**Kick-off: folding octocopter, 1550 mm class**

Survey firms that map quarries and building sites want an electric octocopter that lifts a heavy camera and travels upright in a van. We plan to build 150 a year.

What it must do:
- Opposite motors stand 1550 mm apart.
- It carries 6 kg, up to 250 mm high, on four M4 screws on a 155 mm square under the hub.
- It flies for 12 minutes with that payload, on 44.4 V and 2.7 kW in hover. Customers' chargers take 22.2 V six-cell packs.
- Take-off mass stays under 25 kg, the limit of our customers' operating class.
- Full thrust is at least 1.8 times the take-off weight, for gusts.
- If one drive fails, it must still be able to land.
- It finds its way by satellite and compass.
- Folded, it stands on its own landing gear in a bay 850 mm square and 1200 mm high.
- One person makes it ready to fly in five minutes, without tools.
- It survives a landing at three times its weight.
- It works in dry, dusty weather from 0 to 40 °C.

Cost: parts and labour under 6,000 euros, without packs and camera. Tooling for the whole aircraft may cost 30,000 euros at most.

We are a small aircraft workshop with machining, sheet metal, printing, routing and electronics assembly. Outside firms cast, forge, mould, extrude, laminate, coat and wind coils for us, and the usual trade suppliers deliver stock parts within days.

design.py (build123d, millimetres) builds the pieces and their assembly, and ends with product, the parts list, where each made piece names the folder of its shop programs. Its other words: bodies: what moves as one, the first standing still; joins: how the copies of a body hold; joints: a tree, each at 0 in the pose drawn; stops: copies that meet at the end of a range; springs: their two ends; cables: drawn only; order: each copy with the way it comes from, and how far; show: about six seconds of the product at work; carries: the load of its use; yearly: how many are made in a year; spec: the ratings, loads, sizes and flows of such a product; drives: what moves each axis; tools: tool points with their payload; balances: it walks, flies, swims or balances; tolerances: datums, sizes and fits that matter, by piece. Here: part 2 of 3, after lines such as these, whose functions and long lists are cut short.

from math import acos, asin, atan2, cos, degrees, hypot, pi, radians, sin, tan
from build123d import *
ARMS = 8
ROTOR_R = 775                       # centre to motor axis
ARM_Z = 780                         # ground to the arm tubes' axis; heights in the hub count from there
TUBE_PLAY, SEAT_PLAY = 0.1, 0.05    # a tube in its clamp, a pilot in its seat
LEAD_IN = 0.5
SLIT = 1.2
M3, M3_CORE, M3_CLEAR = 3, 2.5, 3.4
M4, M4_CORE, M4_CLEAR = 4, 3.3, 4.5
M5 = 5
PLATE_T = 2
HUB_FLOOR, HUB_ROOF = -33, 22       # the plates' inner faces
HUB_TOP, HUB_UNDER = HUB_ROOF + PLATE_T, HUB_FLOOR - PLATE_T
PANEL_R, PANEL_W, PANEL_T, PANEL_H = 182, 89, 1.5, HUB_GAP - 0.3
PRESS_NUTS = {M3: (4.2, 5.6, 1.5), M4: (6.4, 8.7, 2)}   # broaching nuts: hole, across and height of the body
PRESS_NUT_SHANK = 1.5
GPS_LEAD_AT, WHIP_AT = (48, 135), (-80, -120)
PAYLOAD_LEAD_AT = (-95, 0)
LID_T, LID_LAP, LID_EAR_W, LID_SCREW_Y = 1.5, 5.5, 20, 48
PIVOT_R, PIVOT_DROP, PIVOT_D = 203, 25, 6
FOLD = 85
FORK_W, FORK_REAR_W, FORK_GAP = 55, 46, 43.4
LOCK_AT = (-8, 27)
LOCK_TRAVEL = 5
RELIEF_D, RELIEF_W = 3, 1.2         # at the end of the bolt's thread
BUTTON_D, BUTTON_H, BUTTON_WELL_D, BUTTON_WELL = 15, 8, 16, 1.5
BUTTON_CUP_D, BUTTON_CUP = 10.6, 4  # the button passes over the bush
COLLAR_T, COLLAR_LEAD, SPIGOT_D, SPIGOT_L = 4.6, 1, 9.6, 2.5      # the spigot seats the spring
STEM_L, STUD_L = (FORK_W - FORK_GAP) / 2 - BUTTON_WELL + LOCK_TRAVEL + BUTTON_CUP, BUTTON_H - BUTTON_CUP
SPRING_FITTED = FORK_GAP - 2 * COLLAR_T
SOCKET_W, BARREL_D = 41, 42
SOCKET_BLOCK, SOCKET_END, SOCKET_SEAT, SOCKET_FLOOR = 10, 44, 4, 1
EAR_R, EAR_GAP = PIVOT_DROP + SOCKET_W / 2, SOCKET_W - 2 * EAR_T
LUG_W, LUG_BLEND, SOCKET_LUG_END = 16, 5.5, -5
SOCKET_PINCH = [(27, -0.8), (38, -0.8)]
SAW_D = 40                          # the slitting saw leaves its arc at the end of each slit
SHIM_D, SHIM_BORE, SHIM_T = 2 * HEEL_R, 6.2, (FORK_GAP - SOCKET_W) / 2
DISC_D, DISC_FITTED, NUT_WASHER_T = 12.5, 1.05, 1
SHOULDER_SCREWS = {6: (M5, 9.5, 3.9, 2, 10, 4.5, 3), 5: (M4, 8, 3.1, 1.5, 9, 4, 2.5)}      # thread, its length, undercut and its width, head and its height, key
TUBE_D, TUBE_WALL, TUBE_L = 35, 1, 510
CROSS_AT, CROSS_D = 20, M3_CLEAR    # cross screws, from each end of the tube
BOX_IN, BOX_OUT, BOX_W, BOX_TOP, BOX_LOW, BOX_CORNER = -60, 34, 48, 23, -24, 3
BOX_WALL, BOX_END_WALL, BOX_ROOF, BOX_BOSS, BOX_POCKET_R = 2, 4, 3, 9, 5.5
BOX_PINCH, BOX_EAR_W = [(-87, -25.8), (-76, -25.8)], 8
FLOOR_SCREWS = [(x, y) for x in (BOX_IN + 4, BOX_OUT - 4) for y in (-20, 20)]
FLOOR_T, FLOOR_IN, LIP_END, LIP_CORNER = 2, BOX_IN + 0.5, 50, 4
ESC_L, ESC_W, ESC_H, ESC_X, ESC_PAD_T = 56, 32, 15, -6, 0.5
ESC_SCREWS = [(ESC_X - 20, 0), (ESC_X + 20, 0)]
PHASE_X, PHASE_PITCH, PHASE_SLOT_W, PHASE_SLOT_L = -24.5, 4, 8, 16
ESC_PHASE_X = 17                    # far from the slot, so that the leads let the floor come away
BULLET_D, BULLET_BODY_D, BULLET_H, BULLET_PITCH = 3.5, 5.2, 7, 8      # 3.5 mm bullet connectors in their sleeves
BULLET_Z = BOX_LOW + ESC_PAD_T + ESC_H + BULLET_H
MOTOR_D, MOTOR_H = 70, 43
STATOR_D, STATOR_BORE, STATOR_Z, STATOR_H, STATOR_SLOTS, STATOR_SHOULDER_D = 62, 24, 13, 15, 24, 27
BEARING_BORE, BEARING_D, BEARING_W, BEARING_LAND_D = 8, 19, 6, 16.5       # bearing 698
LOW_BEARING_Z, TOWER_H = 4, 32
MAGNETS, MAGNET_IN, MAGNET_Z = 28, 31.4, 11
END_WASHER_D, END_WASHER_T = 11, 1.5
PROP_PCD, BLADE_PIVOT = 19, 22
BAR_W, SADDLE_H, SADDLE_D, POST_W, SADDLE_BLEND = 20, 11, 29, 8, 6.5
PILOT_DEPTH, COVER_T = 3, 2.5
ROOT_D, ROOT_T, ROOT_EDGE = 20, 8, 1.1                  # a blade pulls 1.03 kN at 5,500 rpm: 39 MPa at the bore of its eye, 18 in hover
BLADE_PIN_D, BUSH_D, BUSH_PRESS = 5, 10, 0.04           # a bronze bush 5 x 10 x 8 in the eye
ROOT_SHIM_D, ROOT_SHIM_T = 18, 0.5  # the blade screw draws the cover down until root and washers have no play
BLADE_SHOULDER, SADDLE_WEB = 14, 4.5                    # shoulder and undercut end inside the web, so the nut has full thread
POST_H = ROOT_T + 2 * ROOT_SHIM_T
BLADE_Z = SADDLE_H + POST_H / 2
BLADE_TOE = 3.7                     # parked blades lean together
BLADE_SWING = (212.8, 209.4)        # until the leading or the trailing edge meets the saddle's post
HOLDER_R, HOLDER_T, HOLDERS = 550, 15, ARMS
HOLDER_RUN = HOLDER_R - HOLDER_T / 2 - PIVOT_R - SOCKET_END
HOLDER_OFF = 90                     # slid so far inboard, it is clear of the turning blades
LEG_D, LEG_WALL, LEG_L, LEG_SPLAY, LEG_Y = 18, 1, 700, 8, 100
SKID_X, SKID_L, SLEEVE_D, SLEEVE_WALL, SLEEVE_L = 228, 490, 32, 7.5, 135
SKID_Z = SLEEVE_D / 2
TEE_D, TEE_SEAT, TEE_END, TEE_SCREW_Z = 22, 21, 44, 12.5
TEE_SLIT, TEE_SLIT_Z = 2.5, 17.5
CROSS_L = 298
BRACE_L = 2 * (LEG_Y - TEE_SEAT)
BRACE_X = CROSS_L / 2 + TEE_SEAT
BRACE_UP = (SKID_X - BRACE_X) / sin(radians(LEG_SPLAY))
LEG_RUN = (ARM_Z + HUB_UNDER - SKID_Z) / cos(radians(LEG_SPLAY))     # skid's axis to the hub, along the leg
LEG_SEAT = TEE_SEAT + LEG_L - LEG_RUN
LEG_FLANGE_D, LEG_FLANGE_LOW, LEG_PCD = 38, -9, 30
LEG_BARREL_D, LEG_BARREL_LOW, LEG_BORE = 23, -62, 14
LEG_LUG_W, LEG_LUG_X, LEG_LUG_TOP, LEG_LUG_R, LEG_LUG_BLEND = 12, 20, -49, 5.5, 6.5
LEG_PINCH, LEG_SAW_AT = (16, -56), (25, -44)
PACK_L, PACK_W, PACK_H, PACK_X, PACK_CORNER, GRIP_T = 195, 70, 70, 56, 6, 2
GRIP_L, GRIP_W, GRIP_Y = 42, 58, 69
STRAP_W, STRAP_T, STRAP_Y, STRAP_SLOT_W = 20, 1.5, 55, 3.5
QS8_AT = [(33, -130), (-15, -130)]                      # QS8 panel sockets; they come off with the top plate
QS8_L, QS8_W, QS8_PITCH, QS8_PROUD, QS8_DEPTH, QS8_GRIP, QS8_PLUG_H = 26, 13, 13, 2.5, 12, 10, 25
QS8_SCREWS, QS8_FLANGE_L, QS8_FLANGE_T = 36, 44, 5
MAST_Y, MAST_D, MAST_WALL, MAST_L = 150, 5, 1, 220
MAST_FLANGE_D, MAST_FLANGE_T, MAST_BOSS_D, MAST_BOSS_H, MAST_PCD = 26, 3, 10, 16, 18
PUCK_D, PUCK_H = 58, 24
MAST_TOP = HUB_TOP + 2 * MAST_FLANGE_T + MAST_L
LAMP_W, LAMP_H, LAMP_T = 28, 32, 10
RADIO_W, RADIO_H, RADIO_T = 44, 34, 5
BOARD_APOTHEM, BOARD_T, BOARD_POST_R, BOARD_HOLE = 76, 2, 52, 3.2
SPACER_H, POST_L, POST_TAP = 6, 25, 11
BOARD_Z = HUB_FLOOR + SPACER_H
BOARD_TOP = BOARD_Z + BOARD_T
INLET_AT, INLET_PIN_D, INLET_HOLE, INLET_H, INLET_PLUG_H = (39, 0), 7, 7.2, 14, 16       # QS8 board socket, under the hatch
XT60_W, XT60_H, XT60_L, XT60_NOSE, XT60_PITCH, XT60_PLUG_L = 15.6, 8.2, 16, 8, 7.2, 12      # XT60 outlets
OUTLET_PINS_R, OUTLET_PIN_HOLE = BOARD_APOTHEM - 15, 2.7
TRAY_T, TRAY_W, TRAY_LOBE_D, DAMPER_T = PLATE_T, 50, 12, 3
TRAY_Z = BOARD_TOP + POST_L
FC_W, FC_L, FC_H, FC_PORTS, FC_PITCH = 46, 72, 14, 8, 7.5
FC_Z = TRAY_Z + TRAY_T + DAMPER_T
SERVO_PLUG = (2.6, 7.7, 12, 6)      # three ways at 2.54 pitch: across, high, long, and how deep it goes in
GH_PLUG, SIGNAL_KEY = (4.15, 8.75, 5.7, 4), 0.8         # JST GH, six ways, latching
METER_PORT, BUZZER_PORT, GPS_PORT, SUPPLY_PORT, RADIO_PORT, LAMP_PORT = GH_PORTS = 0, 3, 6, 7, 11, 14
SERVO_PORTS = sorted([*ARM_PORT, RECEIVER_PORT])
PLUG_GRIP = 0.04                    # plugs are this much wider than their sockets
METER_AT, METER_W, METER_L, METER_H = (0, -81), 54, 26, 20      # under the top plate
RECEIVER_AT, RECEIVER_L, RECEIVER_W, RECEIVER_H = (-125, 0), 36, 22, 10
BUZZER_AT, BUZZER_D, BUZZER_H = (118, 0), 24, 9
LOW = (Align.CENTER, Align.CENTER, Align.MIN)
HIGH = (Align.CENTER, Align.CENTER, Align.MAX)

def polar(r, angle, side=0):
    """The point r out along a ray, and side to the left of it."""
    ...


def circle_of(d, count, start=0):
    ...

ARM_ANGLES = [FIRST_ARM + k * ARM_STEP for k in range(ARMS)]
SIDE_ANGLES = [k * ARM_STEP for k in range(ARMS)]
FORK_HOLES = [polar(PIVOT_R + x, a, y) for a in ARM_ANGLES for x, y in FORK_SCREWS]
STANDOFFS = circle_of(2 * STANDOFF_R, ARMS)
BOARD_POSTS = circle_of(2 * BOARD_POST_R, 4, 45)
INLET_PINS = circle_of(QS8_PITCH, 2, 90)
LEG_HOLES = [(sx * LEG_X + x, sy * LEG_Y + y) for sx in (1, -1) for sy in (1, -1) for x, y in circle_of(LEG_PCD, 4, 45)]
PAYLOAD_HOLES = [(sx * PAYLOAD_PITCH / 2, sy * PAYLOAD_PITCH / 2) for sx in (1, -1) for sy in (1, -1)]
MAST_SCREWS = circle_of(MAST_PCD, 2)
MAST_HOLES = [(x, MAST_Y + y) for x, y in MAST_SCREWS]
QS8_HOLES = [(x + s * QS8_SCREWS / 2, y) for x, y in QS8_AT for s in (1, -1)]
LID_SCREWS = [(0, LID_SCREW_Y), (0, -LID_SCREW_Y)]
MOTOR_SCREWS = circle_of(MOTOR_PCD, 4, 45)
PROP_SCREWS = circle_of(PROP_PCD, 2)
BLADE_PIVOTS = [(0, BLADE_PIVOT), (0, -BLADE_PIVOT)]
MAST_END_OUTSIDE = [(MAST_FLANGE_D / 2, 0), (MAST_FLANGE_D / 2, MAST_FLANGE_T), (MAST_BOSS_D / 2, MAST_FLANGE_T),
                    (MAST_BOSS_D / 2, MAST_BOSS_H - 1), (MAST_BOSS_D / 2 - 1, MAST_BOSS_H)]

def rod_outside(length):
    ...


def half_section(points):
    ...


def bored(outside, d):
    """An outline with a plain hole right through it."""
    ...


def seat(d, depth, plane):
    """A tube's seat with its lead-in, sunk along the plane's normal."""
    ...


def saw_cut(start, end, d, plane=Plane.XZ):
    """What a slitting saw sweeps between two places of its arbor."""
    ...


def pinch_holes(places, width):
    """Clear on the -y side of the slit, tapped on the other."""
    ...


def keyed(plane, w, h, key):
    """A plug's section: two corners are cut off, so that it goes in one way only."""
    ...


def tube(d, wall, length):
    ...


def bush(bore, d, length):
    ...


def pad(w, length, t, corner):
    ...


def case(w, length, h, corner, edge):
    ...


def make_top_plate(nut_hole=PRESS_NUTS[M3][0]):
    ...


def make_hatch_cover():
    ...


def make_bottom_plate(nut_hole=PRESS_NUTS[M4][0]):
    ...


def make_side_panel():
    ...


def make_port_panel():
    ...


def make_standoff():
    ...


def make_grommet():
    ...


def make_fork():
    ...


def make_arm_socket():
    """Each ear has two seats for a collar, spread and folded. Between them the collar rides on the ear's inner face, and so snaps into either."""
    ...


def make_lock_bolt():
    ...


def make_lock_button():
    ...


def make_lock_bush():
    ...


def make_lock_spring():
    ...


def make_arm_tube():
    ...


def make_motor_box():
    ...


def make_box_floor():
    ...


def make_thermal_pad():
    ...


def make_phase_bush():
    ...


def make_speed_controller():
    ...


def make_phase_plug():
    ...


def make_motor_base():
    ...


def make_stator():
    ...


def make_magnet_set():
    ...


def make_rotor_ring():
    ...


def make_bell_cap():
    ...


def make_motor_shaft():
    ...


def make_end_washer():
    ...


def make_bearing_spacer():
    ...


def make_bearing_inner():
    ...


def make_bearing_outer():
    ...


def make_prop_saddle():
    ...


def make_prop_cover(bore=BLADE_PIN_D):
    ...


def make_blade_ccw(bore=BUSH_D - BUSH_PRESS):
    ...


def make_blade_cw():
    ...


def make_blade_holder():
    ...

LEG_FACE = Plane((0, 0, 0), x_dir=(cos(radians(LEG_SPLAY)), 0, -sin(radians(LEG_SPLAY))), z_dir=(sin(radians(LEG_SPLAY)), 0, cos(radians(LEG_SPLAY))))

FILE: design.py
def make_leg_socket():
    nose = degrees(atan2(LEG_LUG_W / 2, LEG_LUG_X) + acos(LEG_FLANGE_D / 2 / hypot(LEG_LUG_X, LEG_LUG_W / 2)))
    with BuildPart() as p:
        with BuildSketch(Plane.XY.offset(LEG_FLANGE_LOW)):
            Circle(LEG_FLANGE_D / 2)
            Polygon(polar(LEG_FLANGE_D / 2, -nose), (LEG_LUG_X, -LEG_LUG_W / 2), (LEG_LUG_X, LEG_LUG_W / 2), polar(LEG_FLANGE_D / 2, nose), align=None)
        extrude(amount=-2 * LEG_FLANGE_LOW)
        split(bisect_by=LEG_FACE, keep=Keep.BOTTOM)
        with BuildSketch(Plane.XY.offset(LEG_BARREL_LOW)) as s:
            Circle(LEG_BARREL_D / 2)
            Rectangle(LEG_LUG_X, LEG_LUG_W, align=(Align.MIN, Align.CENTER))
            fillet([v for v in s.vertices() if 0 < v.X < LEG_BARREL_D / 2], LEG_LUG_BLEND)
        extrude(amount=LEG_FLANGE_LOW - LEG_BARREL_LOW)
        with BuildSketch(Plane.XZ) as waist:
            with Locations((LEG_BARREL_D / 2 + LEAD_IN, LEG_LUG_TOP)):
                Rectangle(LEG_LUG_X, LEG_FLANGE_LOW - LEG_LUG_TOP, align=Align.MIN)
            fillet(waist.vertices().group_by(Axis.X)[0], LEG_LUG_R)
        extrude(amount=LEG_LUG_W, both=True, mode=Mode.SUBTRACT)
        add(seat(LEG_D, LEG_SEAT - LEG_BARREL_LOW, Plane.XY.offset(LEG_BARREL_LOW)), mode=Mode.SUBTRACT)
        Cylinder(LEG_BORE / 2, -2 * LEG_BARREL_LOW, mode=Mode.SUBTRACT)
        extrude(saw_cut((LEG_SAW_AT[0], LEG_BARREL_LOW - SAW_D), LEG_SAW_AT, SAW_D), SLIT / 2, both=True, mode=Mode.SUBTRACT)
        add(pinch_holes([LEG_PINCH], LEG_LUG_W), mode=Mode.SUBTRACT)
        with BuildSketch(LEG_FACE):
            with Locations(*circle_of(LEG_PCD, 4, 45)):
                Circle(M3 / 2)
        extrude(amount=LEG_FLANGE_LOW - 2, mode=Mode.SUBTRACT)
    return p.part


def make_tee():
    """The through tube lies along y, the stem along z; the stem's tube is bonded in, and the screw closes the ring alone."""
    with BuildPart() as p:
        with BuildSketch(Plane.XZ):
            Circle(TEE_D / 2)
            Rectangle(TEE_D, TEE_SEAT, align=(Align.CENTER, Align.MIN))
        extrude(amount=TEE_D / 2, both=True)
        with Locations((0, 0, TEE_SEAT)):
            Cylinder(TEE_D / 2, TEE_END - TEE_SEAT, align=LOW)
        for way in (1, -1):
            add(seat(LEG_D, TEE_D / 2, Plane((0, way * TEE_D / 2, 0), x_dir=(0, 0, 1), z_dir=(0, -way, 0))), mode=Mode.SUBTRACT)
        add(seat(LEG_D, TEE_END - TEE_SEAT, Plane((0, 0, TEE_END), z_dir=(0, 0, -1))), mode=Mode.SUBTRACT)
        with BuildSketch(Plane.XZ):
            for end in ((0, 0), (TEE_D, TEE_SLIT_Z)):
                SlotCenterPoint((end[0] / 2, (end[1] + TEE_SLIT_Z) / 2), end, TEE_SLIT)
        extrude(amount=TEE_D / 2, both=True, mode=Mode.SUBTRACT)
        add(Rotation(0, 0, 90) * pinch_holes([(0, TEE_SCREW_Z)], TEE_D), mode=Mode.SUBTRACT)
    return p.part


def make_leg():
    return tube(LEG_D, LEG_WALL, LEG_L)


def make_side_brace():
    return tube(LEG_D, LEG_WALL, BRACE_L)


def make_cross_brace():
    return tube(LEG_D, LEG_WALL, CROSS_L)


def make_skid():
    return tube(LEG_D, LEG_WALL, SKID_L)


def make_skid_sleeve():
    return tube(SLEEVE_D, SLEEVE_WALL, SLEEVE_L)


# ================================================================ packs and mast
def make_pack():
    with BuildPart() as p:
        with BuildSketch(Plane.XZ):
            with Locations((0, PACK_H / 2)):
                RectangleRounded(PACK_W, PACK_H, PACK_CORNER)
        extrude(amount=PACK_L / 2, both=True)
        fillet(p.edges().group_by(Axis.Y)[0] + p.edges().group_by(Axis.Y)[-1], PACK_CORNER - 1)
    return p.part


def make_strap():
    inside = PLATE_T + GRIP_T + PACK_H
    with BuildPart() as p:
        for grow, mode in ((STRAP_T, Mode.ADD), (0, Mode.SUBTRACT)):
            with BuildSketch(Plane.XZ) as s:
                with Locations((0, inside / 2)):
                    Rectangle(PACK_W + 2 * grow, inside + 2 * grow)
                fillet(s.vertices().group_by(Axis.Y)[-1], PACK_CORNER + grow)
                fillet(s.vertices().group_by(Axis.Y)[0], 1 + grow)
            extrude(amount=STRAP_W / 2, both=True, mode=mode)
    return p.part


def make_grip_pad():
    return pad(GRIP_W, GRIP_L, GRIP_T, 6)


def make_pack_socket():
    """Its origin is on the top plate; the flange lies under the plate."""
    with BuildPart() as p:
        with BuildSketch(Plane.XY.offset(-PLATE_T)):
            RectangleRounded(QS8_FLANGE_L, QS8_W, 4)
            with Locations(*circle_of(QS8_SCREWS, 2)):
                Circle(M3 / 2, mode=Mode.SUBTRACT)
        extrude(amount=-QS8_FLANGE_T)
        with BuildSketch(Plane.XY.offset(QS8_PROUD)):
            RectangleRounded(QS8_L, QS8_W, 2)
        extrude(amount=-QS8_PROUD - QS8_DEPTH)
        extrude(keyed(Plane.XY.offset(QS8_PROUD), QS8_L - 3, QS8_W - 3, 3), -QS8_GRIP - 1, mode=Mode.SUBTRACT)
    return p.part


def make_pack_plug():
    with BuildPart() as p:
        add(case(QS8_L, QS8_W, QS8_PLUG_H, 2, 1))
        extrude(keyed(Plane.XY, QS8_L - 3, QS8_W - 3 + PLUG_GRIP, 3), -QS8_GRIP)
        with Locations((0, QS8_W / 2, 9), (0, -QS8_W / 2, 9)):
            Box(12, 1, 9, mode=Mode.SUBTRACT)           # finger grips
    return p.part


def make_mast_end():
    with BuildPart() as p:
        revolve(half_section(bored(MAST_END_OUTSIDE, M3_CLEAR)), Axis.Z)
        with Locations((0, 0, MAST_FLANGE_T)):
            Cylinder((MAST_D + TUBE_PLAY) / 2, MAST_BOSS_H, align=LOW, mode=Mode.SUBTRACT)
        with Locations(*[(x, y, MAST_FLANGE_T) for x, y in MAST_SCREWS]):
            Hole(M3_CLEAR / 2)
    return p.part


def make_mast_rod():
    return tube(MAST_D, MAST_WALL, MAST_L)


def make_gps_puck():
    r = PUCK_D / 2
    with BuildPart() as p:
        with BuildSketch(Plane.XZ):
            with BuildLine():
                Polyline((0, PUCK_H), (0, 0), (r - 3, 0), (r, 3), (r, 7))
                Spline((r, 7), (r / 2 + 2, PUCK_H - 6), (0, PUCK_H), tangents=[(-0.5, 1), (-1, 0)])
            make_face()
        revolve(axis=Axis.Z)
        with Locations(*MAST_SCREWS):
            Cylinder(M3 / 2, 7, align=LOW, mode=Mode.SUBTRACT)
    return p.part


def make_status_lamp():
    return case(LAMP_W, LAMP_H, LAMP_T, 3, 1.5)


def make_telemetry_radio():
    return case(RADIO_W, RADIO_H, RADIO_T, 3, 1)


# ================================================================ electronics
def make_power_board():
    with BuildPart() as p:
        with BuildSketch():
            RegularPolygon(BOARD_APOTHEM, ARMS, major_radius=False)
            with Locations(*BOARD_POSTS):
                Circle(BOARD_HOLE / 2, mode=Mode.SUBTRACT)
            with Locations(*[polar(OUTLET_PINS_R, a, s * XT60_PITCH / 2) for a in ARM_ANGLES for s in (1, -1)]):
                Circle(OUTLET_PIN_HOLE / 2, mode=Mode.SUBTRACT)
            with Locations(INLET_AT):
                with Locations(*INLET_PINS):
                    Circle(INLET_HOLE / 2, mode=Mode.SUBTRACT)
        extrude(amount=BOARD_T)
    return p.part


def make_board_spacer():
    with BuildPart() as p:
        revolve(half_section(bored(rod_outside(SPACER_H), BOARD_HOLE)), Axis.Z)
    return p.part


def make_tray_post():
    with BuildPart() as p:
        revolve(half_section(bored(rod_outside(POST_L), M3_CORE)), Axis.Z)
        with Locations(Location(), Location((0, 0, POST_L), (180, 0, 0))):
            Cylinder(M3 / 2, POST_TAP, align=LOW, mode=Mode.SUBTRACT)
    return p.part


def make_tray():
    with BuildPart() as p:
        with BuildSketch():
            RectangleRounded(TRAY_W, FC_L + 2 * TRAY_LOBE_D - 10, 3)
            with Locations(*[(0, y) for _, y in BOARD_POSTS[1:3]]):
                SlotCenterToCenter(2 * BOARD_POSTS[0][0], TRAY_LOBE_D + 1)
        extrude(amount=TRAY_T)
        fillet([e for e in p.edges().filter_by(Axis.Z) if abs(abs(e.center().X) - TRAY_W / 2) < 0.01 and abs(e.center().Y) < FC_L / 2], 4)
        with Locations(*[(x, y, TRAY_T) for x, y in BOARD_POSTS]):
            Hole(M3_CLEAR / 2)
    return p.part


def make_damper():
    return pad(FC_W - 4, FC_L - 4, DAMPER_T, 3)


FC_PORT_Y = [(k - (FC_PORTS - 1) / 2) * FC_PITCH for k in range(FC_PORTS)]


def plug_of(port):
    return GH_PLUG if port in GH_PORTS else SERVO_PLUG


def make_flight_controller():
    with BuildPart() as p:
        add(case(FC_W, FC_L, FC_H, 4, 1))
        for port, (s, y) in enumerate((s, y) for s in (1, -1) for y in FC_PORT_Y):
            w, h, _, depth = plug_of(port)
            mouth = Plane((s * FC_W / 2, s * y, FC_H / 2), x_dir=(0, 0, 1), z_dir=(s, 0, 0))
            extrude(keyed(mouth, h, w, SIGNAL_KEY), -depth, mode=Mode.SUBTRACT)
    return p.part


def make_signal_plug(w, h, length, depth):
    with BuildPart() as p:
        extrude(keyed(Plane((-depth, 0, 0), x_dir=(0, 0, 1), z_dir=(1, 0, 0)), h, w + PLUG_GRIP, SIGNAL_KEY), length)
    return p.part


def xt60_key(wall):
    return keyed(Plane.YZ.shift_origin((0, 0, XT60_H / 2)), XT60_W - 2 * wall, XT60_H - 2 * wall, 2)


def make_arm_outlet():
    # Its solder pins are left off
    with BuildPart() as p:
        extrude(xt60_key(0), -XT60_L)
        extrude(xt60_key(1), -XT60_NOSE, mode=Mode.SUBTRACT)
    return p.part


def make_arm_plug():
    with BuildPart() as p:
        extrude(xt60_key(0), XT60_PLUG_L)
        extrude(xt60_key(1 - PLUG_GRIP / 2), LEAD_IN - XT60_NOSE)
    return p.part


def make_inlet_socket():
    with BuildPart() as p:
        add(pad(QS8_W, QS8_L, INLET_H, 2))
        extrude(keyed(Plane.XY.offset(INLET_H).rotated((0, 0, 90)), QS8_L - 3, QS8_W - 3, 3), -QS8_GRIP - 1, mode=Mode.SUBTRACT)
        with Locations(*INLET_PINS):
            Cylinder(INLET_PIN_D / 2, BOARD_T + 1, align=HIGH)
    return p.part


def make_inlet_plug():
    with BuildPart() as p:
        add(case(QS8_W, QS8_L, INLET_PLUG_H, 2, 1))
        extrude(keyed(Plane.XY.rotated((0, 0, 90)), QS8_L - 3, QS8_W - 3 + PLUG_GRIP, 3), -QS8_GRIP)
        chamfer(p.edges().group_by(Axis.Z)[0], LEAD_IN)
    return p.part


def make_power_module():
    return case(METER_W, METER_L, METER_H, 3, 1)


def make_receiver():
    return case(RECEIVER_W, RECEIVER_L, RECEIVER_H, 2, 1)


def make_buzzer():
    with BuildPart() as p:
        Cylinder(BUZZER_D / 2, BUZZER_H, align=LOW)
        with Locations((0, 0, BUZZER_H)):
            Hole(1.5, 2)
    return p.part


# ================================================================ standard parts
def hex_socket(af, z):
    with BuildSketch(Plane.XY.offset(z)) as s:
        RegularPolygon(af / 2, 6, major_radius=False)
    return s.sketch


def make_button_screw(length, d=M3):
    """ISO 7380"""
    head, high, tip = 0.95 * d, 0.55 * d, 0.12 * d
    with BuildPart() as p:
        with BuildSketch(Plane.XZ):
            with BuildLine():
                Polyline((0.42 * d, high), (0, high), (0, -length), (d / 2 - tip, -length), (d / 2, tip - length), (d / 2, 0), (head, 0), (head, 0.08 * d))
                RadiusArc((head, 0.08 * d), (0.42 * d, high), -d)
            make_face()
        revolve(axis=Axis.Z)
        extrude(hex_socket(0.64 * d, high), -0.35 * d, mode=Mode.SUBTRACT)
    return p.part


def make_cap_screw(length):
    """ISO 4762 M3"""
    with BuildPart() as p:
        revolve(half_section([(0, -length), (1.15, -length), (1.5, 0.35 - length), (1.5, 0), (2.75, 0), (2.75, 2.7), (2.45, 3), (0, 3)]), Axis.Z)
        extrude(hex_socket(2.5, 3), -1.65, mode=Mode.SUBTRACT)
    return p.part


def make_shoulder_screw(d, length):
    """ISO 7379, shoulder f9"""
    m, tail, undercut, width, head, high, key = SHOULDER_SCREWS[d]
    r, end = d / 2 - 0.02, -length - tail
    with BuildPart() as p:
        revolve(half_section([(0, end), (m / 2 - LEAD_IN, end), (m / 2, end + LEAD_IN), (m / 2, -length - width), (undercut / 2, -length - width),
                              (undercut / 2, -length), (r, -length), (r, 0), (head / 2, 0), (head / 2, high - LEAD_IN), (head / 2 - LEAD_IN, high), (0, high)]), Axis.Z)
        extrude(hex_socket(key, high), -0.55 * high, mode=Mode.SUBTRACT)
    return p.part


def make_lock_nut(d, af, body, high):
    """ISO 10511"""
    with BuildPart() as p:
        extrude(hex_socket(af, 0), body)
        with Locations((0, 0, body)):
            Cone(0.47 * af, 0.4 * af, high - body, align=LOW)
        Cylinder(d / 2, high, align=LOW, mode=Mode.SUBTRACT)
    return p.part


def make_press_nut(d):
    hole, across, high = PRESS_NUTS[d]
    with BuildPart() as p:
        Cylinder(across / 2, high, align=LOW)
        Cylinder((hole + PLUG_GRIP) / 2, PRESS_NUT_SHANK, align=HIGH)       # its broaching teeth are left off
        Hole(d / 2)
    return p.part


def make_washer(bore, d, t):
    return tube(d, (d - bore) / 2, t)


# ================================================================ where things stand
def facing(at, way):
    """A place whose z points along way."""
    return Plane(at, z_dir=way).location


HUB = Pos(0, 0, ARM_Z)
DOWN = Rot(180, 0, 0)
ARM = [HUB * Rot(0, 0, a) for a in ARM_ANGLES]
PIVOT = [a * Pos(PIVOT_R, 0, -PIVOT_DROP) for a in ARM]
BOX = [a * Pos(ROTOR_R, 0, 0) for a in ARM]
MOTOR = [b * Pos(0, 0, BOX_TOP) for b in BOX]
PROP = [m * Pos(0, 0, MOTOR_H) for m in MOTOR]
SIDES = (1, -1)
LOCK = [p * facing((LOCK_AT[0], s * FORK_GAP / 2, LOCK_AT[1]), (0, s, 0)) for p in PIVOT for s in SIDES]
BLADE = [[p * Pos(0, s * BLADE_PIVOT, BLADE_Z) * Rot(0, 0, 180 + s * BLADE_TOE) for s in SIDES] for p in PROP]

PANEL = [HUB * Rot(0, 0, a) * Plane.YZ.location * Pos(0, HUB_FLOOR + PANEL_H / 2, PANEL_R - PANEL_T) for a in SIDE_ANGLES]
RADIO_SIDE, LAMP_SIDE = 5, 6
HALF = [Rot(0, 0, 0), Rot(0, 0, 180)]
LEG = [h * Pos(SKID_X, s * LEG_Y, SKID_Z) * Rot(0, -LEG_SPLAY, 0) for h in HALF for s in SIDES]
BRACE = [h * Pos(BRACE_X, 0, SKID_Z + BRACE_UP * cos(radians(LEG_SPLAY))) for h in HALF]
TEE = [*LEG, *[leg * Pos(0, 0, BRACE_UP) * Rot(s * 90, 0, 0) for leg, s in zip(LEG, 2 * SIDES)], *[b * Rot(0, -90, 0) for b in BRACE]]
LEG_TOP = [leg * Pos(0, 0, LEG_RUN) for leg in LEG]
OUTLET = [a * Pos(BOARD_APOTHEM, 0, BOARD_TOP) for a in ARM]
PORT = [HUB * h * Pos(FC_W / 2, y, FC_Z + FC_H / 2) for h in HALF for y in FC_PORT_Y]
BEARING_Z = (LOW_BEARING_Z, TOWER_H - BEARING_W)


def on_hub(places, z, turn=Rot(0, 0, 0)):
    return [HUB * Pos(x, y, z) * turn for x, y in places]


if __name__ == "__main__":
    top_plate, bottom_plate, side_panel, port_panel = make_top_plate(), make_bottom_plate(), make_side_panel(), make_port_panel()
    standoff, grommet, fork, arm_socket = make_standoff(), make_grommet(), make_fork(), make_arm_socket()
    lock_bolt, lock_button, lock_spring, lock_bush = make_lock_bolt(), make_lock_button(), make_lock_spring(), make_lock_bush()
    shim, root_shim = make_washer(SHIM_BORE, SHIM_D, SHIM_T), make_washer(BLADE_PIN_D + 0.2, ROOT_SHIM_D, ROOT_SHIM_T)
    disc_spring, m5_washer = make_washer(SHIM_BORE, DISC_D, DISC_FITTED), make_washer(5.3, 10, NUT_WASHER_T)
    arm_tube, motor_box, box_floor, thermal_pad = make_arm_tube(), make_motor_box(), make_box_floor(), make_thermal_pad()
    speed_controller, motor_base, stator, magnet_set = make_speed_controller(), make_motor_base(), make_stator(), make_magnet_set()
    rotor_ring, bell_cap, motor_shaft, end_washer = make_rotor_ring(), make_bell_cap(), make_motor_shaft(), make_end_washer()
    bearing_inner, bearing_outer, prop_saddle, prop_cover = make_bearing_inner(), make_bearing_outer(), make_prop_saddle(), make_prop_cover()
    blade_cw, blade_ccw, blade_bush, blade_holder = make_blade_cw(), make_blade_ccw(), bush(BLADE_PIN_D, BUSH_D, ROOT_T), make_blade_holder()
    leg_socket, tee, leg, side_brace, skid, skid_sleeve = make_leg_socket(), make_tee(), make_leg(), make_side_brace(), make_skid(), make_skid_sleeve()
    pack, strap, grip_pad, pack_socket, pack_plug = make_pack(), make_strap(), make_grip_pad(), make_pack_socket(), make_pack_plug()
    mast_end, board_spacer, tray_post, phase_bush = make_mast_end(), make_board_spacer(), make_tray_post(), make_phase_bush()
    signal_plug, avionics_plug, arm_outlet, arm_plug = make_signal_plug(*SERVO_PLUG), make_signal_plug(*GH_PLUG), make_arm_outlet(), make_arm_plug()
    phase_plug, bearing_spacer, hatch_nut, payload_nut = make_phase_plug(), make_bearing_spacer(), make_press_nut(M3), make_press_nut(M4)
    m3 = {length: make_button_screw(length) for length in (6, 8, 10, 12, 20, 30)}
    end_screw, pinch_screw, leg_pinch_screw, floor_screw = make_button_screw(8, M4), make_cap_screw(16), make_cap_screw(12), make_cap_screw(8)
    pivot_screw, blade_screw = make_shoulder_screw(PIVOT_D, FORK_W), make_shoulder_screw(BLADE_PIN_D, BLADE_SHOULDER)
    m5_nut, m4_nut, m3_nut = make_lock_nut(M5, 8, 4.7, 6.2), make_lock_nut(M4, 7, 3.2, 5), make_lock_nut(M3, 5.5, 2.4, 4)
    left, right = (0, 1, 0), (0, -1, 0)
    assembly = Compound(children=[
        HUB * Pos(0, 0, HUB_UNDER) * bottom_plate,  # Bottom plate-1
        HUB * Pos(0, 0, HUB_ROOF) * top_plate,  # Top plate-1
        *[p * side_panel for k, p in enumerate(PANEL) if k not in (RADIO_SIDE, LAMP_SIDE)],  # Side panel
        *[PANEL[k] * port_panel for k in (RADIO_SIDE, LAMP_SIDE)],  # Port panel
        *[p * standoff for p in on_hub(STANDOFFS, HUB_FLOOR)],  # Standoff
        *[p * m3[8] for p in on_hub(FORK_HOLES + STANDOFFS, HUB_UNDER, DOWN)],  # Bottom screw
        *[p * m3[8] for p in on_hub(FORK_HOLES + STANDOFFS, HUB_TOP)],  # Top screw
        *[p * grommet for p in on_hub([WHIP_AT, PAYLOAD_LEAD_AT], HUB_UNDER) + on_hub([GPS_LEAD_AT], HUB_ROOF)],  # Grommet
        *[p * payload_nut for p in on_hub(PAYLOAD_HOLES, HUB_FLOOR)],  # Payload nut
        HUB * Pos(0, 0, HUB_TOP) * make_hatch_cover(),  # Hatch cover-1
        *[p * hatch_nut for p in on_hub(LID_SCREWS, HUB_ROOF, DOWN)],  # Hatch nut
        *[p * m3[8] for p in on_hub(LID_SCREWS, HUB_TOP + LID_T)],  # Hatch screw
        *[p * fork for p in PIVOT],  # Fork
        *[p * arm_socket for p in PIVOT],  # Arm socket
        *[p * facing((0, s * SOCKET_W / 2, 0), (0, s, 0)) * shim for p in PIVOT for s in SIDES],  # Pivot washer
        *[p * facing((0, -FORK_W / 2, 0), right) * disc_spring for p in PIVOT],  # Pivot disc
        *[p * facing((0, -FORK_W / 2 - DISC_FITTED, 0), right) * pivot_screw for p in PIVOT],  # Pivot screw
        *[p * facing((0, FORK_W / 2, 0), left) * m5_washer for p in PIVOT],  # Nut washer
        *[p * facing((0, FORK_W / 2 + NUT_WASHER_T, 0), left) * m5_nut for p in PIVOT],  # Pivot nut
        *[p * lock_bush for p in LOCK],  # Lock bush
        *[p * lock_bolt for p in LOCK],  # Lock bolt
        *[p * Pos(0, 0, STEM_L - BUTTON_CUP) * lock_button for p in LOCK],  # Lock button
        *[p * facing((LOCK_AT[0], -SPRING_FITTED / 2, LOCK_AT[1]), left) * lock_spring for p in PIVOT],  # Lock spring
        *[p * facing((x, -LUG_W / 2, z), right) * pinch_screw for p in PIVOT for x, z in SOCKET_PINCH],  # Socket pinch screw
        *[p * facing((x, -LUG_W / 2, z), right) * pinch_screw for p in BOX for x, z in BOX_PINCH],  # Box pinch screw
        *[p * Pos(SOCKET_SEAT, 0, PIVOT_DROP) * Rot(0, 90, 0) * arm_tube for p in PIVOT],  # Arm tube
        *[p * facing((SOCKET_SEAT + x, s * SOCKET_W / 2, PIVOT_DROP), (0, s, 0)) * m3[6] for p in PIVOT for s in SIDES for x in (CROSS_AT, TUBE_L - CROSS_AT)],  # Cross screw
        *[p * motor_box for p in BOX],  # Motor box
        *[p * Pos(0, 0, BOX_LOW - FLOOR_T) * box_floor for p in BOX],  # Box floor
        *[p * Pos(x, y, BOX_LOW - FLOOR_T) * DOWN * floor_screw for p in BOX for x, y in FLOOR_SCREWS],  # Floor screw
        *[p * Pos(ESC_X, 0, BOX_LOW) * thermal_pad for p in BOX],  # Thermal pad
        *[p * Pos(ESC_X, 0, BOX_LOW + ESC_PAD_T) * speed_controller for p in BOX],  # Speed controller
        *[p * Pos(x, y, BOX_LOW - FLOOR_T) * DOWN * m3[8] for p in BOX for x, y in ESC_SCREWS],  # Controller screw
        *[p * Pos(ESC_PHASE_X, s * BULLET_PITCH, BULLET_Z) * phase_plug for p in BOX for s in (-1, 0, 1)],  # Phase plug
        *[p * motor_base for p in MOTOR],  # Motor base
        *[p * Pos(x, y, -BOX_ROOF) * DOWN * m3[10] for p in MOTOR for x, y in MOTOR_SCREWS],  # Motor screw
        *[p * Pos(PHASE_X, 0, -BOX_ROOF) * phase_bush for p in MOTOR],  # Phase grommet
        *[p * Pos(0, 0, STATOR_Z) * stator for p in MOTOR],  # Stator
        *[p * Pos(0, 0, z) * bearing_outer for p in MOTOR for z in BEARING_Z],  # Bearing outer ring
        *[p * Pos(0, 0, z) * bearing_inner for p in MOTOR for z in BEARING_Z],  # Bearing inner ring
        *[p * motor_shaft for p in MOTOR],  # Motor shaft
        *[p * Pos(0, 0, LOW_BEARING_Z + BEARING_W) * bearing_spacer for p in MOTOR],  # Bearing spacer
        *[p * Pos(0, 0, LOW_BEARING_Z - END_WASHER_T) * end_washer for p in MOTOR],  # End washer
        *[p * Pos(0, 0, LOW_BEARING_Z - END_WASHER_T) * DOWN * end_screw for p in MOTOR],  # End screw
        *[p * bell_cap for p in MOTOR],  # Bell cap
        *[p * rotor_ring for p in MOTOR],  # Rotor ring
        *[p * Pos(0, 0, MAGNET_Z) * magnet_set for p in MOTOR],  # Magnet set
        *[p * prop_saddle for p in PROP],  # Prop saddle
        *[p * Pos(0, 0, SADDLE_H + POST_H) * prop_cover for p in PROP],  # Prop cover
        *[p * Pos(x, y, SADDLE_H + POST_H + COVER_T) * m3[30] for p in PROP for x, y in PROP_SCREWS],  # Prop screw
        *[p * Pos(x, y, SADDLE_H + POST_H + COVER_T) * blade_screw for p in PROP for x, y in BLADE_PIVOTS],  # Blade screw
        *[p * Pos(x, y, SADDLE_H - SADDLE_WEB) * DOWN * Rot(0, 0, 90) * m4_nut for p in PROP for x, y in BLADE_PIVOTS],  # Blade nut
        *[p * Pos(x, y, SADDLE_H + z) * root_shim for p in PROP for z in (0, POST_H - ROOT_SHIM_T) for x, y in BLADE_PIVOTS],  # Blade washer
        *[p * Pos(0, 0, -ROOT_T / 2) * blade_bush for pair in BLADE for p in pair],  # Blade bush
        *[p * blade_cw for pair in BLADE[0::2] for p in pair],  # Blade CW
        *[p * blade_ccw for pair in BLADE[1::2] for p in pair],  # Blade CCW
        *[p * Plane.YZ.location * Pos(0, 0, HOLDER_R - HOLDER_T / 2) * blade_holder for p in ARM[:HOLDERS]],  # Blade holder
        *[p * leg_socket for p in LEG_TOP],  # Leg socket
        *[p * m3[10] for p in on_hub(LEG_HOLES, HUB_FLOOR)],  # Leg screw
        *[p * facing((LEG_PINCH[0], -LEG_LUG_W / 2, LEG_PINCH[1]), right) * leg_pinch_screw for p in LEG_TOP],  # Leg pinch screw
        *[p * Pos(0, 0, TEE_SEAT) * leg for p in LEG],  # Leg
        *[p * tee for p in TEE],  # Tee
        *[p * facing((TEE_D / 2, 0, TEE_SCREW_Z), (1, 0, 0)) * m3[20] for p in TEE],  # Tee screw
        *[p * facing((0, -BRACE_L / 2, 0), left) * side_brace for p in BRACE],  # Side brace
        BRACE[0] * facing((-TEE_SEAT, 0, 0), (-1, 0, 0)) * make_cross_brace(),  # Cross brace-1
        *[h * facing((SKID_X, -SKID_L / 2, SKID_Z), left) * skid for h in HALF],  # Skid
        *[h * facing((SKID_X, s * (SKID_L / 2 + 3 - SLEEVE_L), SKID_Z), (0, s, 0)) * skid_sleeve for h in HALF for s in SIDES],  # Skid sleeve
        *[HUB * Pos(s * PACK_X, t * GRIP_Y, HUB_TOP) * grip_pad for s in SIDES for t in SIDES],  # Grip pad
        *[HUB * Pos(s * PACK_X, 0, HUB_TOP + GRIP_T) * pack for s in SIDES],  # Pack
        *[HUB * Pos(s * PACK_X, t * STRAP_Y, HUB_ROOF) * strap for s in SIDES for t in SIDES],  # Strap
        *[p * pack_socket for p in on_hub(QS8_AT, HUB_TOP)],  # Pack socket
        HUB * Pos(*QS8_AT[0], HUB_TOP + QS8_PROUD) * pack_plug,  # Yellow pack plug-1
        HUB * Pos(*QS8_AT[1], HUB_TOP + QS8_PROUD) * pack_plug,  # White pack plug-1
        *[p * m3[8] for p in on_hub(QS8_HOLES, HUB_TOP)],  # Socket screw
        *[p * m3[12] for p in on_hub(MAST_HOLES, HUB_TOP + MAST_FLANGE_T)],  # Mast screw
        *[p * m3_nut for p in on_hub(MAST_HOLES, HUB_ROOF, DOWN)],  # Mast nut
        *[p * mast_end for p in (HUB * Pos(0, MAST_Y, HUB_TOP), HUB * Pos(0, MAST_Y, MAST_TOP) * DOWN)],  # Mast end
        HUB * Pos(0, MAST_Y, HUB_TOP + MAST_FLANGE_T) * make_mast_rod(),  # Mast rod-1
        HUB * Pos(0, MAST_Y, MAST_TOP) * make_gps_puck(),  # GPS puck-1
        *[p * m3[8] for p in on_hub(MAST_HOLES, MAST_TOP - MAST_FLANGE_T, DOWN)],  # Puck screw
        PANEL[LAMP_SIDE] * Pos(0, 0, PANEL_T) * make_status_lamp(),  # Status lamp-1
        PANEL[RADIO_SIDE] * Pos(0, 0, PANEL_T) * make_telemetry_radio(),  # Telemetry radio-1
        HUB * Pos(0, 0, BOARD_Z) * make_power_board(),  # Power board-1
        *[p * board_spacer for p in on_hub(BOARD_POSTS, HUB_FLOOR)],  # Board spacer
        *[p * tray_post for p in on_hub(BOARD_POSTS, BOARD_TOP)],  # Tray post
        *[p * m3[20] for p in on_hub(BOARD_POSTS, HUB_UNDER, DOWN)],  # Board screw
        HUB * Pos(0, 0, TRAY_Z) * make_tray(),  # Tray-1
        *[p * m3[8] for p in on_hub(BOARD_POSTS, TRAY_Z + TRAY_T)],  # Tray screw
        HUB * Pos(0, 0, TRAY_Z + TRAY_T) * make_damper(),  # Damper-1
        HUB * Pos(0, 0, FC_Z) * make_flight_controller(),  # Flight controller-1
        *[PORT[k] * signal_plug for k in SERVO_PORTS],  # Signal plug
        *[PORT[k] * avionics_plug for k in GH_PORTS],  # Avionics plug
        *[p * arm_outlet for p in OUTLET],  # Arm outlet
        *[p * arm_plug for p in OUTLET],  # Arm plug
        HUB * Pos(*INLET_AT, BOARD_TOP) * make_inlet_socket(),  # Inlet socket-1
        HUB * Pos(*INLET_AT, BOARD_TOP + INLET_H) * make_inlet_plug(),  # Inlet plug-1
        HUB * Pos(*METER_AT, HUB_ROOF) * DOWN * make_power_module(),  # Power module-1
        HUB * Pos(*RECEIVER_AT, HUB_FLOOR) * make_receiver(),  # Receiver-1
        HUB * Pos(*BUZZER_AT, HUB_FLOOR) * make_buzzer(),  # Buzzer-1
    ])


# ================================================================ the product
def copies(name, count, first=1):
    return [f"{name}-{n}" for n in range(first, first + count)]


def of_arm(k, name, each=1):
    """The copies of a piece that belong to arm k (from 0)."""
    return copies(name, each, k * each + 1)


def blades_of(k):
    return of_arm(k // 2, "Blade CCW" if k % 2 else "Blade CW", 2)


def at(place, x=0, y=0, z=0):
    return list((place * Pos(x, y, z)).position)


def way(place, x, y, z):
    return list(((place * Pos(x, y, z)).position - place.position).normalized())


def made(name, material, finish, **more):
    return {name: {"folder": name.lower().replace(" ", "_"), "material": material, "finish": finish, **more}}


def bought(name, what, finish=None, **more):
    return {name: {"bought": what, **({"finish": finish} if finish else {}), **more}}


def thread(d, pitch, start, end, male=False):
    return {"male": male, "d": d, "pitch": pitch, "from": list(start), "to": list(end)}


def shoulder_thread(d, pitch, length):
    m, tail, _, undercut, *_ = SHOULDER_SCREWS[d]
    return thread(m, pitch, (0, 0, -length - undercut), (0, 0, -length - tail), True)


def carbon_tube(name, d, wall, length, more=""):
    """Stock tube, ordered cut to length: 70% of the fibre lengthwise, 3K twill outside, ground to +0/-0.05, ends sealed with epoxy."""
    what = f"roll-wrapped carbon fibre tube {d} x {d - 2 * wall}, E 100 GPa, cut to {length}{more}"
    return bought(name, what, CARBON, material="carbon fibre epoxy", grams=round(CARBON_DENSITY * pi * (d - wall) * wall * length / 1000, 1))


def press_nut_thread(d, pitch):
    return thread(d, pitch, (0, 0, PRESS_NUTS[d][2]), (0, 0, -PRESS_NUT_SHANK))


ALU, LAMINATE, STAINLESS = "aluminium 6061-T6", "phenolic laminate", "stainless steel 303"
CARBON_DENSITY = 1.55               # g/cm3
BLACK, RED, BLACK_PAINT = "#161719 anodised", "#8e1420 anodised", "#161719 paint"
CARBON, BLACK_SHEET, FOAM = "#26282c plastic", "#26282c anodised", "#2a2b2a rubber"
BLACK_STEEL, WHITE, YELLOW = "blackened steel", "#f0f0ec plastic", "#f0d23c plastic"
# The lock buttons, and all screws that have no lock nut, are set with medium thread lock
PIECES = {
    **made("Top plate", ALU, BLACK_SHEET), **made("Bottom plate", ALU, BLACK_SHEET), **made("Tray", ALU, BLACK_SHEET),
    **made("Side panel", ALU, BLACK_SHEET), **made("Port panel", ALU, BLACK_SHEET), **made("Hatch cover", LAMINATE, CARBON),
    **made("Standoff", ALU, RED), **made("Tray post", ALU, RED), **made("Board spacer", "acetal (POM)", WHITE),
    **made("Fork", ALU, BLACK), **made("Arm socket", ALU, BLACK),
    **made("Lock bolt", STAINLESS, "stainless steel", threads=[thread(M4, 0.7, (0, 0, STEM_L + RELIEF_W), (0, 0, STEM_L + STUD_L), True)]),
    **made("Lock button", ALU, RED, threads=[thread(M4, 0.7, (0, 0, BUTTON_CUP), (0, 0, BUTTON_H))]),
    **made("Lock spring", "stainless steel 304", "stainless steel"),
    **made("Motor box", ALU, BLACK), **made("Box floor", "aluminium 5052-H32", BLACK),
    **made("Motor base", ALU, BLACK), **made("Bell cap", ALU, BLACK), **made("Rotor ring", "mild steel S235", BLACK_PAINT),
    **made("Motor shaft", "stainless steel 420", "stainless steel"), **made("End washer", "stainless steel 304", "stainless steel"),
    **made("Bearing spacer", ALU, "aluminium"), **made("Prop saddle", ALU, BLACK), **made("Prop cover", ALU, BLACK),
    **made("Blade CW", "PA6-GF30", "#2b303b plastic"), **made("Blade CCW", "PA6-GF30", "#2b303b plastic"),
    **made("Blade holder", "foam", FOAM), **made("Skid sleeve", "foam", FOAM), **made("Damper", "foam", FOAM), **made("Grip pad", "rubber EPDM", "black rubber"),
    **made("Leg socket", ALU, BLACK), **made("Tee", ALU, BLACK), **made("Mast end", ALU, BLACK), **made("Power board", "FR4", "green plastic"),
    **carbon_tube("Arm tube", TUBE_D, TUBE_WALL, TUBE_L, f", cross-drilled {CROSS_D} at {CROSS_AT} from each end"),
    **carbon_tube("Leg", LEG_D, LEG_WALL, LEG_L), **carbon_tube("Skid", LEG_D, LEG_WALL, SKID_L),
    **carbon_tube("Side brace", LEG_D, LEG_WALL, BRACE_L), **carbon_tube("Cross brace", LEG_D, LEG_WALL, CROSS_L),
    **carbon_tube("Mast rod", MAST_D, MAST_WALL, MAST_L),
    **bought("Stator", "wound outrunner stator 62 x 15, 24 copper coils, 150 rpm/V, 44.4 V 30 A", "copper", grams=175),
    **bought("Magnet set", "set of 28 arc magnets N45SH on a carrier ring, 66.7 x 18", "nickel", grams=48),
    # Both bearings are ordered as 698-2RS, with a rubber seal on each side
    **bought("Bearing outer ring", "BEARING 698"), **bought("Bearing inner ring", "BEARING 698"),
    **bought("Speed controller", "sensorless brushless speed controller 12S 50 V 60 A with settable speed and current limits, potted", BLACK, material="aluminium", grams=60,
             threads=[thread(M3, 0.5, (x - ESC_X, y, 0), (x - ESC_X, y, 7)) for x, y in ESC_SCREWS]),
    **bought("Thermal pad", "silicone thermal pad 56 x 32 x 0.5, 3 W/mK", "grey rubber", material="silicone", grams=2),
    # The packs' balance leads and the straps' buckles and overlap are left off
    **bought("Pack", "lithium polymer battery pack 6S 22.2 V 16 Ah 25C, soft, with balance lead", "#3a404c plastic", grams=2000),
    **bought("Strap", "hook-and-loop strap 20 x 350", "#17181a rubber", material="fabric", grams=8, flexible=True),
    **bought("Pack socket", "QS8 panel socket with brass inserts, 110 A steady, 300 A peak", "black plastic", material="PA6", grams=16,
             threads=[thread(M3, 0.5, (x, y, -PLATE_T), (x, y, -PLATE_T - QS8_FLANGE_T)) for x, y in circle_of(QS8_SCREWS, 2)]),
    **bought("Yellow pack plug", "QS8-S anti-spark plug, 110 A steady, 300 A peak", YELLOW, material="PA6", grams=16),
    **bought("White pack plug", "QS8-S anti-spark plug, 110 A steady, 300 A peak", WHITE, material="PA6", grams=16),
    **bought("Arm outlet", "XT60PW board socket, 60 A", YELLOW, material="PA6", grams=4),
    **bought("Arm plug", "XT60 plug, 60 A", YELLOW, material="PA6", grams=4),
    **bought("Inlet socket", "QS8 keyed board socket, 110 A steady, 300 A peak", "black plastic", material="PA6", grams=14),
    **bought("Inlet plug", "QS8 keyed plug with side entry, 110 A steady, 300 A peak", "black plastic", material="PA6", grams=16),
    **bought("Phase plug", "3.5 mm bullet plug with a slit spring pin, in a sleeve, 50 A", "black plastic", material="brass", grams=0.8),
    **bought("Avionics plug", "JST GH latching plug, 6 ways, 1.25 pitch", WHITE, material="PA6", grams=0.3),
    **bought("Signal plug", "keyed servo plug, 3 ways, 2.54 pitch", "black plastic", material="PA6", grams=1),
    **bought("Flight controller", "flight controller with gyroscopes, accelerometers, barometer and two supply inputs, 5 V 3 W", "grey paint", grams=70),
    **bought("Power module", "power module with Hall current and voltage sensor, 60 V 300 A, and a fused 5 V 3 A regulator", "black plastic", grams=55),
    **bought("Receiver", "radio receiver 2.4 GHz, 5 V 0.5 W", "black plastic", grams=14),
    **bought("Telemetry radio", "telemetry radio with patch antenna, 5 V 1 W", WHITE, grams=14),
    **bought("Status lamp", "status LED module, 5 V 1 W", WHITE, grams=12),
    **bought("Buzzer", "piezo buzzer 5 V 0.2 W", "black plastic", grams=5),
    **bought("GPS puck", "GNSS receiver with compass, 5 V 0.5 W", WHITE, grams=45, threads=[thread(M3, 0.5, (x, y, 0), (x, y, 7)) for x, y in MAST_SCREWS]),
    **bought("Grommet", f"split rubber grommet 12 x 8 for a {PLATE_T} mm wall", "black rubber", material="rubber", grams=0.8),
    **bought("Phase grommet", "oval rubber grommet 16 x 8 with one flange", "black rubber", material="rubber", grams=0.3),
    **bought("Payload nut", "broaching press nut M4", "stainless steel", material="stainless steel", grams=0.9, threads=[press_nut_thread(M4, 0.7)]),
    **bought("Hatch nut", "broaching press nut M3", "stainless steel", material="stainless steel", grams=0.3, threads=[press_nut_thread(M3, 0.5)]),
    **bought("Pivot washer", "cotton-phenolic friction washer 6.2 x 14 x 1.2", "#3a2a20 plastic", material="bakelite", grams=0.2),
    **bought("Pivot disc", "disc spring 12.5 x 6.2 x 1, 1.2 high when free, 1250 N at 1.05", BLACK_STEEL, material="spring steel", grams=0.7),
    **bought("Nut washer", "ISO7089 M5", BLACK_STEEL),
    **bought("Lock bush", "PTFE-lined wrapped bronze bush 8 x 10 x 8", "bronze", material="phosphor bronze", grams=1.8),
    **bought("Blade washer", "PTFE shim washer 5.2 x 18 x 0.5", "black plastic", material="PTFE", grams=0.3),
    **bought("Blade bush", "oiled sintered bronze bush 5 x 10 x 8", "bronze", material="sintered bronze", grams=3.1),
    **bought("Blade nut", "ISO10511 M4", "stainless steel"),
    **bought("Pivot screw", "shoulder screw ISO 7379 6 x 55, M5", BLACK_STEEL, material="steel", grams=16, threads=[shoulder_thread(PIVOT_D, 0.8, FORK_W)]),
    **bought("Blade screw", "shoulder screw 5 x 14, M4, stainless A4-80", "stainless steel", material="stainless steel", grams=4.5,
             threads=[shoulder_thread(BLADE_PIN_D, 0.7, BLADE_SHOULDER)]),
    **bought("Pivot nut", "ISO10511 M5", BLACK_STEEL), **bought("Mast nut", "ISO10511 M3"),
    **bought("Cross screw", "ISO7380 M3x6", "stainless steel"), **bought("Tee screw", "ISO7380 M3x20", "stainless steel"),
    **{name: {"bought": size, "finish": BLACK_STEEL} for name, size in [
        ("Top screw", "ISO7380 M3x8"), ("Bottom screw", "ISO7380 M3x8"), ("Motor screw", "ISO7380 M3x10"), ("Leg screw", "ISO7380 M3x10"),
        ("Floor screw", "ISO4762 M3x8"), ("Controller screw", "ISO7380 M3x8"), ("Puck screw", "ISO7380 M3x8"), ("Tray screw", "ISO7380 M3x8"),
        ("Mast screw", "ISO7380 M3x12"), ("Board screw", "ISO7380 M3x20"), ("Prop screw", "ISO7380 M3x30"), ("End screw", "ISO7380 M4x8"),
        ("Socket screw", "ISO7380 M3x8"), ("Hatch screw", "ISO7380 M3x8"),
        ("Socket pinch screw", "ISO4762 M3x16"), ("Box pinch screw", "ISO4762 M3x16"), ("Leg pinch screw", "ISO4762 M3x12")]},
}

ON_ARM = {"Arm socket": 1, "Socket pinch screw": 2, "Box pinch screw": 2, "Arm tube": 1, "Cross screw": 4, "Motor box": 1, "Box floor": 1,
          "Floor screw": 4, "Thermal pad": 1, "Speed controller": 1, "Controller screw": 2, "Motor base": 1, "Motor screw": 4, "Stator": 1,
          "Bearing outer ring": 2, "Phase grommet": 1, "Phase plug": 3}
ON_ROTOR = {"Bell cap": 1, "Rotor ring": 1, "Magnet set": 1, "Motor shaft": 1, "Bearing inner ring": 2, "End washer": 1, "End screw": 1,
            "Prop saddle": 1, "Prop cover": 1, "Prop screw": 2, "Blade screw": 2, "Blade nut": 2, "Blade washer": 4, "Bearing spacer": 1}
THRUST, PAYLOAD_KG, TOP_RPM = 60, 6, 5500
BOLT_BACK = FORK_GAP / 2 + STEM_L + STUD_L - EAR_GAP / 2 + 0.5      # drawn back so far, a lock bolt lifts out between the ears
UP, FROM_BELOW = [0, 0, 1], [0, 0, -1]
bodies, joins, joints, stops, drives, springs, cables, order = {"frame": []}, [], [], [], [], [], [], []


def put(names, direction=None, travel=None, **more):
    names = [names] if isinstance(names, str) else names
    return {"put": names, **({"from": direction, "travel": travel} if direction else {}), **more}


def group(name, *steps):
    return {"group": name, "steps": list(steps)}


def lead(d, finish, *points):
    """A cable through (body, place, point, heading) in turn."""
    cables.append({"d": d, "finish": finish, "through": [[body, at(place, *point), way(place, *heading)] for body, place, point, heading in points]})


def hub_lead(d, finish, *points):
    lead(d, finish, *[("frame", HUB, point, heading) for point, heading in points])

for k in range(ARMS):
    n, arm, rotor = k + 1, f"arm {k + 1}", f"rotor {k + 1}"
    inward, across, back = way(ARM[k], -1, 0, 0), way(ARM[k], 0, 1, 0), way(ARM[k], 0, -1, 0)
    bolts, buttons, blades = of_arm(k, "Lock bolt", 2), of_arm(k, "Lock button", 2), blades_of(k)
    outer, inner = of_arm(k, "Bearing outer ring", 2), of_arm(k, "Bearing inner ring", 2)
    bushes, washers, guides, cross = of_arm(k, "Blade bush", 2), of_arm(k, "Blade washer", 4), of_arm(k, "Lock bush", 2), of_arm(k, "Cross screw", 4)
    bodies[arm] = [c for name, each in ON_ARM.items() for c in of_arm(k, name, each)]
    bodies[rotor] = [c for name, each in ON_ROTOR.items() for c in of_arm(k, name, each)]
    # Rotor ring and outer rings are pressed with retaining compound as well; a plug's "press" is the grip of its spring contacts
    joins += [[f"Arm tube-{n}", f"Arm socket-{n}", "clamp"], [f"Arm tube-{n}", f"Motor box-{n}", "clamp"],
              [f"Stator-{n}", f"Motor base-{n}", "glue"], [f"Magnet set-{n}", f"Rotor ring-{n}", "glue"],
              [f"Rotor ring-{n}", f"Bell cap-{n}", "press"], [f"Motor shaft-{n}", f"Bell cap-{n}", "press"],
              *[[ring, f"Motor base-{n}", "press"] for ring in outer], *[[guide, f"Fork-{n}", "press"] for guide in guides],
              *[[liner, blade, "press"] for liner, blade in zip(bushes, blades)],
              *[[plug, f"Speed controller-{n}", "press"] for plug in of_arm(k, "Phase plug", 3)],
              [f"Phase grommet-{n}", f"Motor box-{n}", "glue"], [f"Arm outlet-{n}", "Power board-1", "solder"], [f"Arm plug-{n}", f"Arm outlet-{n}", "press"]]

    # Pinching both buttons frees the arm; it locks again by itself, spread or folded. Thrust bears on the fork's wall, the arm's weight
    # on the bolts' collars. Collars and the ears' inner faces are greased.
    for s, side, bolt, button, place in zip(SIDES, "ab", bolts, buttons, LOCK[2 * k:]):
        name = f"button {n}{side}"
        bodies[name] = [bolt, button]
        joints.append({"name": name, "type": "slide", "on": "frame", "moves": name, "at": at(place), "axis": way(place, 0, 0, -1), "range": [0, LOCK_TRAVEL]})
        stops += [{"joint": name, "at": 0, "between": [bolt, f"Fork-{n}"]}, {"joint": name, "at": LOCK_TRAVEL, "between": [button, f"Fork-{n}"]}]
    springs.append({"copy": f"Lock spring-{n}", "from": [f"button {n}b", at(LOCK[2 * k + 1], 0, 0, -COLLAR_T)],
                    "to": [f"button {n}a", at(LOCK[2 * k], 0, 0, -COLLAR_T)]})
    joints.append({"name": f"fold {n}", "type": "hinge", "on": "frame", "moves": arm, "at": at(PIVOT[k]), "axis": across, "range": [0, FOLD],
                   "after": {f"button {n}{side}": LOCK_TRAVEL for side in "ab"}, "holds_by": [bolts[0], f"Arm socket-{n}"]})
    stops += [{"joint": f"fold {n}", "at": 0, "between": [f"Arm socket-{n}", f"Fork-{n}"]},
              {"joint": f"fold {n}", "at": FOLD, "between": [f"Arm socket-{n}", bolts[0]]}]
    freed = {}
    if k < HOLDERS:
        name = f"holder {n}"
        bodies[name], freed = [f"Blade holder-{n}"], {"after": {name: HOLDER_OFF}}
        joints.append({"name": name, "type": "slide", "on": arm, "moves": name, "at": at(ARM[k], HOLDER_R), "axis": inward, "range": [0, HOLDER_RUN],
                       "holds_by": [f"Blade holder-{n}", f"Arm tube-{n}"]})
        stops += [{"joint": name, "at": 0, "between": [f"Blade holder-{n}", blades[1 - k % 2]]},
                  {"joint": name, "at": HOLDER_RUN, "between": [f"Blade holder-{n}", f"Arm socket-{n}"]}]
    joints.append({"name": rotor, "type": "hinge", "on": arm, "moves": rotor, "at": at(MOTOR[k]), "axis": UP if k % 2 else FROM_BELOW, **freed})
    drives.append({"joint": rotor, "by": [f"Stator-{n}", f"Magnet set-{n}"], "rated": 0.9, "peak": 1.6, "speed": 6 * TOP_RPM, "brake": False})
    for s, side, blade, liner, washer, place in zip(SIDES, "ab", blades, bushes, washers[2:], BLADE[k]):
        name = f"blade {n}{side}"
        bodies[name] = [blade, liner]
        joints.append({"name": name, "type": "hinge", "on": rotor, "moves": name, "at": at(place), "axis": [0, 0, -s], "range": [0, BLADE_SWING[(k + (s < 0)) % 2]],
                       "holds_by": [washer, blade], **freed})
        stops.append({"joint": name, "at": joints[-1]["range"][1], "between": [blade, f"Prop saddle-{n}"]})

    order += [
        group(f"bell {n}", put(f"Bell cap-{n}"), put(f"Motor shaft-{n}", UP, 45), put(f"Rotor ring-{n}", FROM_BELOW, 35), put(f"Magnet set-{n}", FROM_BELOW, 30)),
        group(f"motor {n}", put(f"Motor base-{n}"), put([outer[0], inner[0]], FROM_BELOW, 15), put(f"Bearing spacer-{n}", UP, 25),
              put([outer[1], inner[1]], UP, 10), put(f"Stator-{n}", UP, 25),
              put(f"@bell {n}", UP, 32), put(f"End washer-{n}", FROM_BELOW, 10), put(f"End screw-{n}", FROM_BELOW, 15)),
        group(f"floor {n}", put(f"Box floor-{n}"), put(f"Thermal pad-{n}", UP, 5), put(f"Speed controller-{n}", UP, 5),
              put(of_arm(k, "Controller screw", 2), FROM_BELOW, 10), put(of_arm(k, "Phase plug", 3), UP, 8)),
        group(f"propeller {n}", put(f"Prop saddle-{n}"), put(washers[:2], UP, 10), put(blades[k % 2], UP, 20), put(blades[1 - k % 2], UP, 20),
              put(bushes, UP, 10), put(washers[2:], UP, 10), put(f"Prop cover-{n}", UP, 10), put(of_arm(k, "Blade screw", 2), UP, 24),
              put(of_arm(k, "Blade nut", 2), FROM_BELOW, 12)),
        group(f"fork {n}", put(f"Fork-{n}"), put(guides[0], across, 10), put(guides[1], back, 10)),
        group(f"arm {n}", put(f"Motor box-{n}"), put(f"@motor {n}", UP, 10), put(of_arm(k, "Motor screw", 4), FROM_BELOW, 55),
              put(f"Phase grommet-{n}", FROM_BELOW, 55), put(f"@floor {n}", FROM_BELOW, 36), put(of_arm(k, "Floor screw", 4), FROM_BELOW, 10),
              put(f"Arm tube-{n}", inward, 40), put(f"Arm socket-{n}", inward, 45), put(cross[:2], across, 10), put(cross[2:], back, 10),
              put(of_arm(k, "Socket pinch screw", 2) + of_arm(k, "Box pinch screw", 2), back, 35),
              put(f"@fork {n}", inward, 40), put(of_arm(k, "Pivot washer", 2), FROM_BELOW, 28), put(f"Pivot disc-{n}", back, 5),
              put(f"Pivot screw-{n}", back, 68), put(f"Nut washer-{n}", across, 12), put(f"Pivot nut-{n}", across, 12),
              *[put(bolt, path=[[-s * BOLT_BACK * v for v in across], [0, 0, 32]]) for s, bolt in zip(SIDES, bolts)],
              put(f"Lock spring-{n}", UP, 30), put(buttons[0], across, 10), put(buttons[1], back, 10))]

PLUG_IN = {**dict(zip(SERVO_PORTS, copies("Signal plug", len(SERVO_PORTS)))), **dict(zip(GH_PORTS, copies("Avionics plug", len(GH_PORTS))))}
DECK_PORTS = (METER_PORT, GPS_PORT)
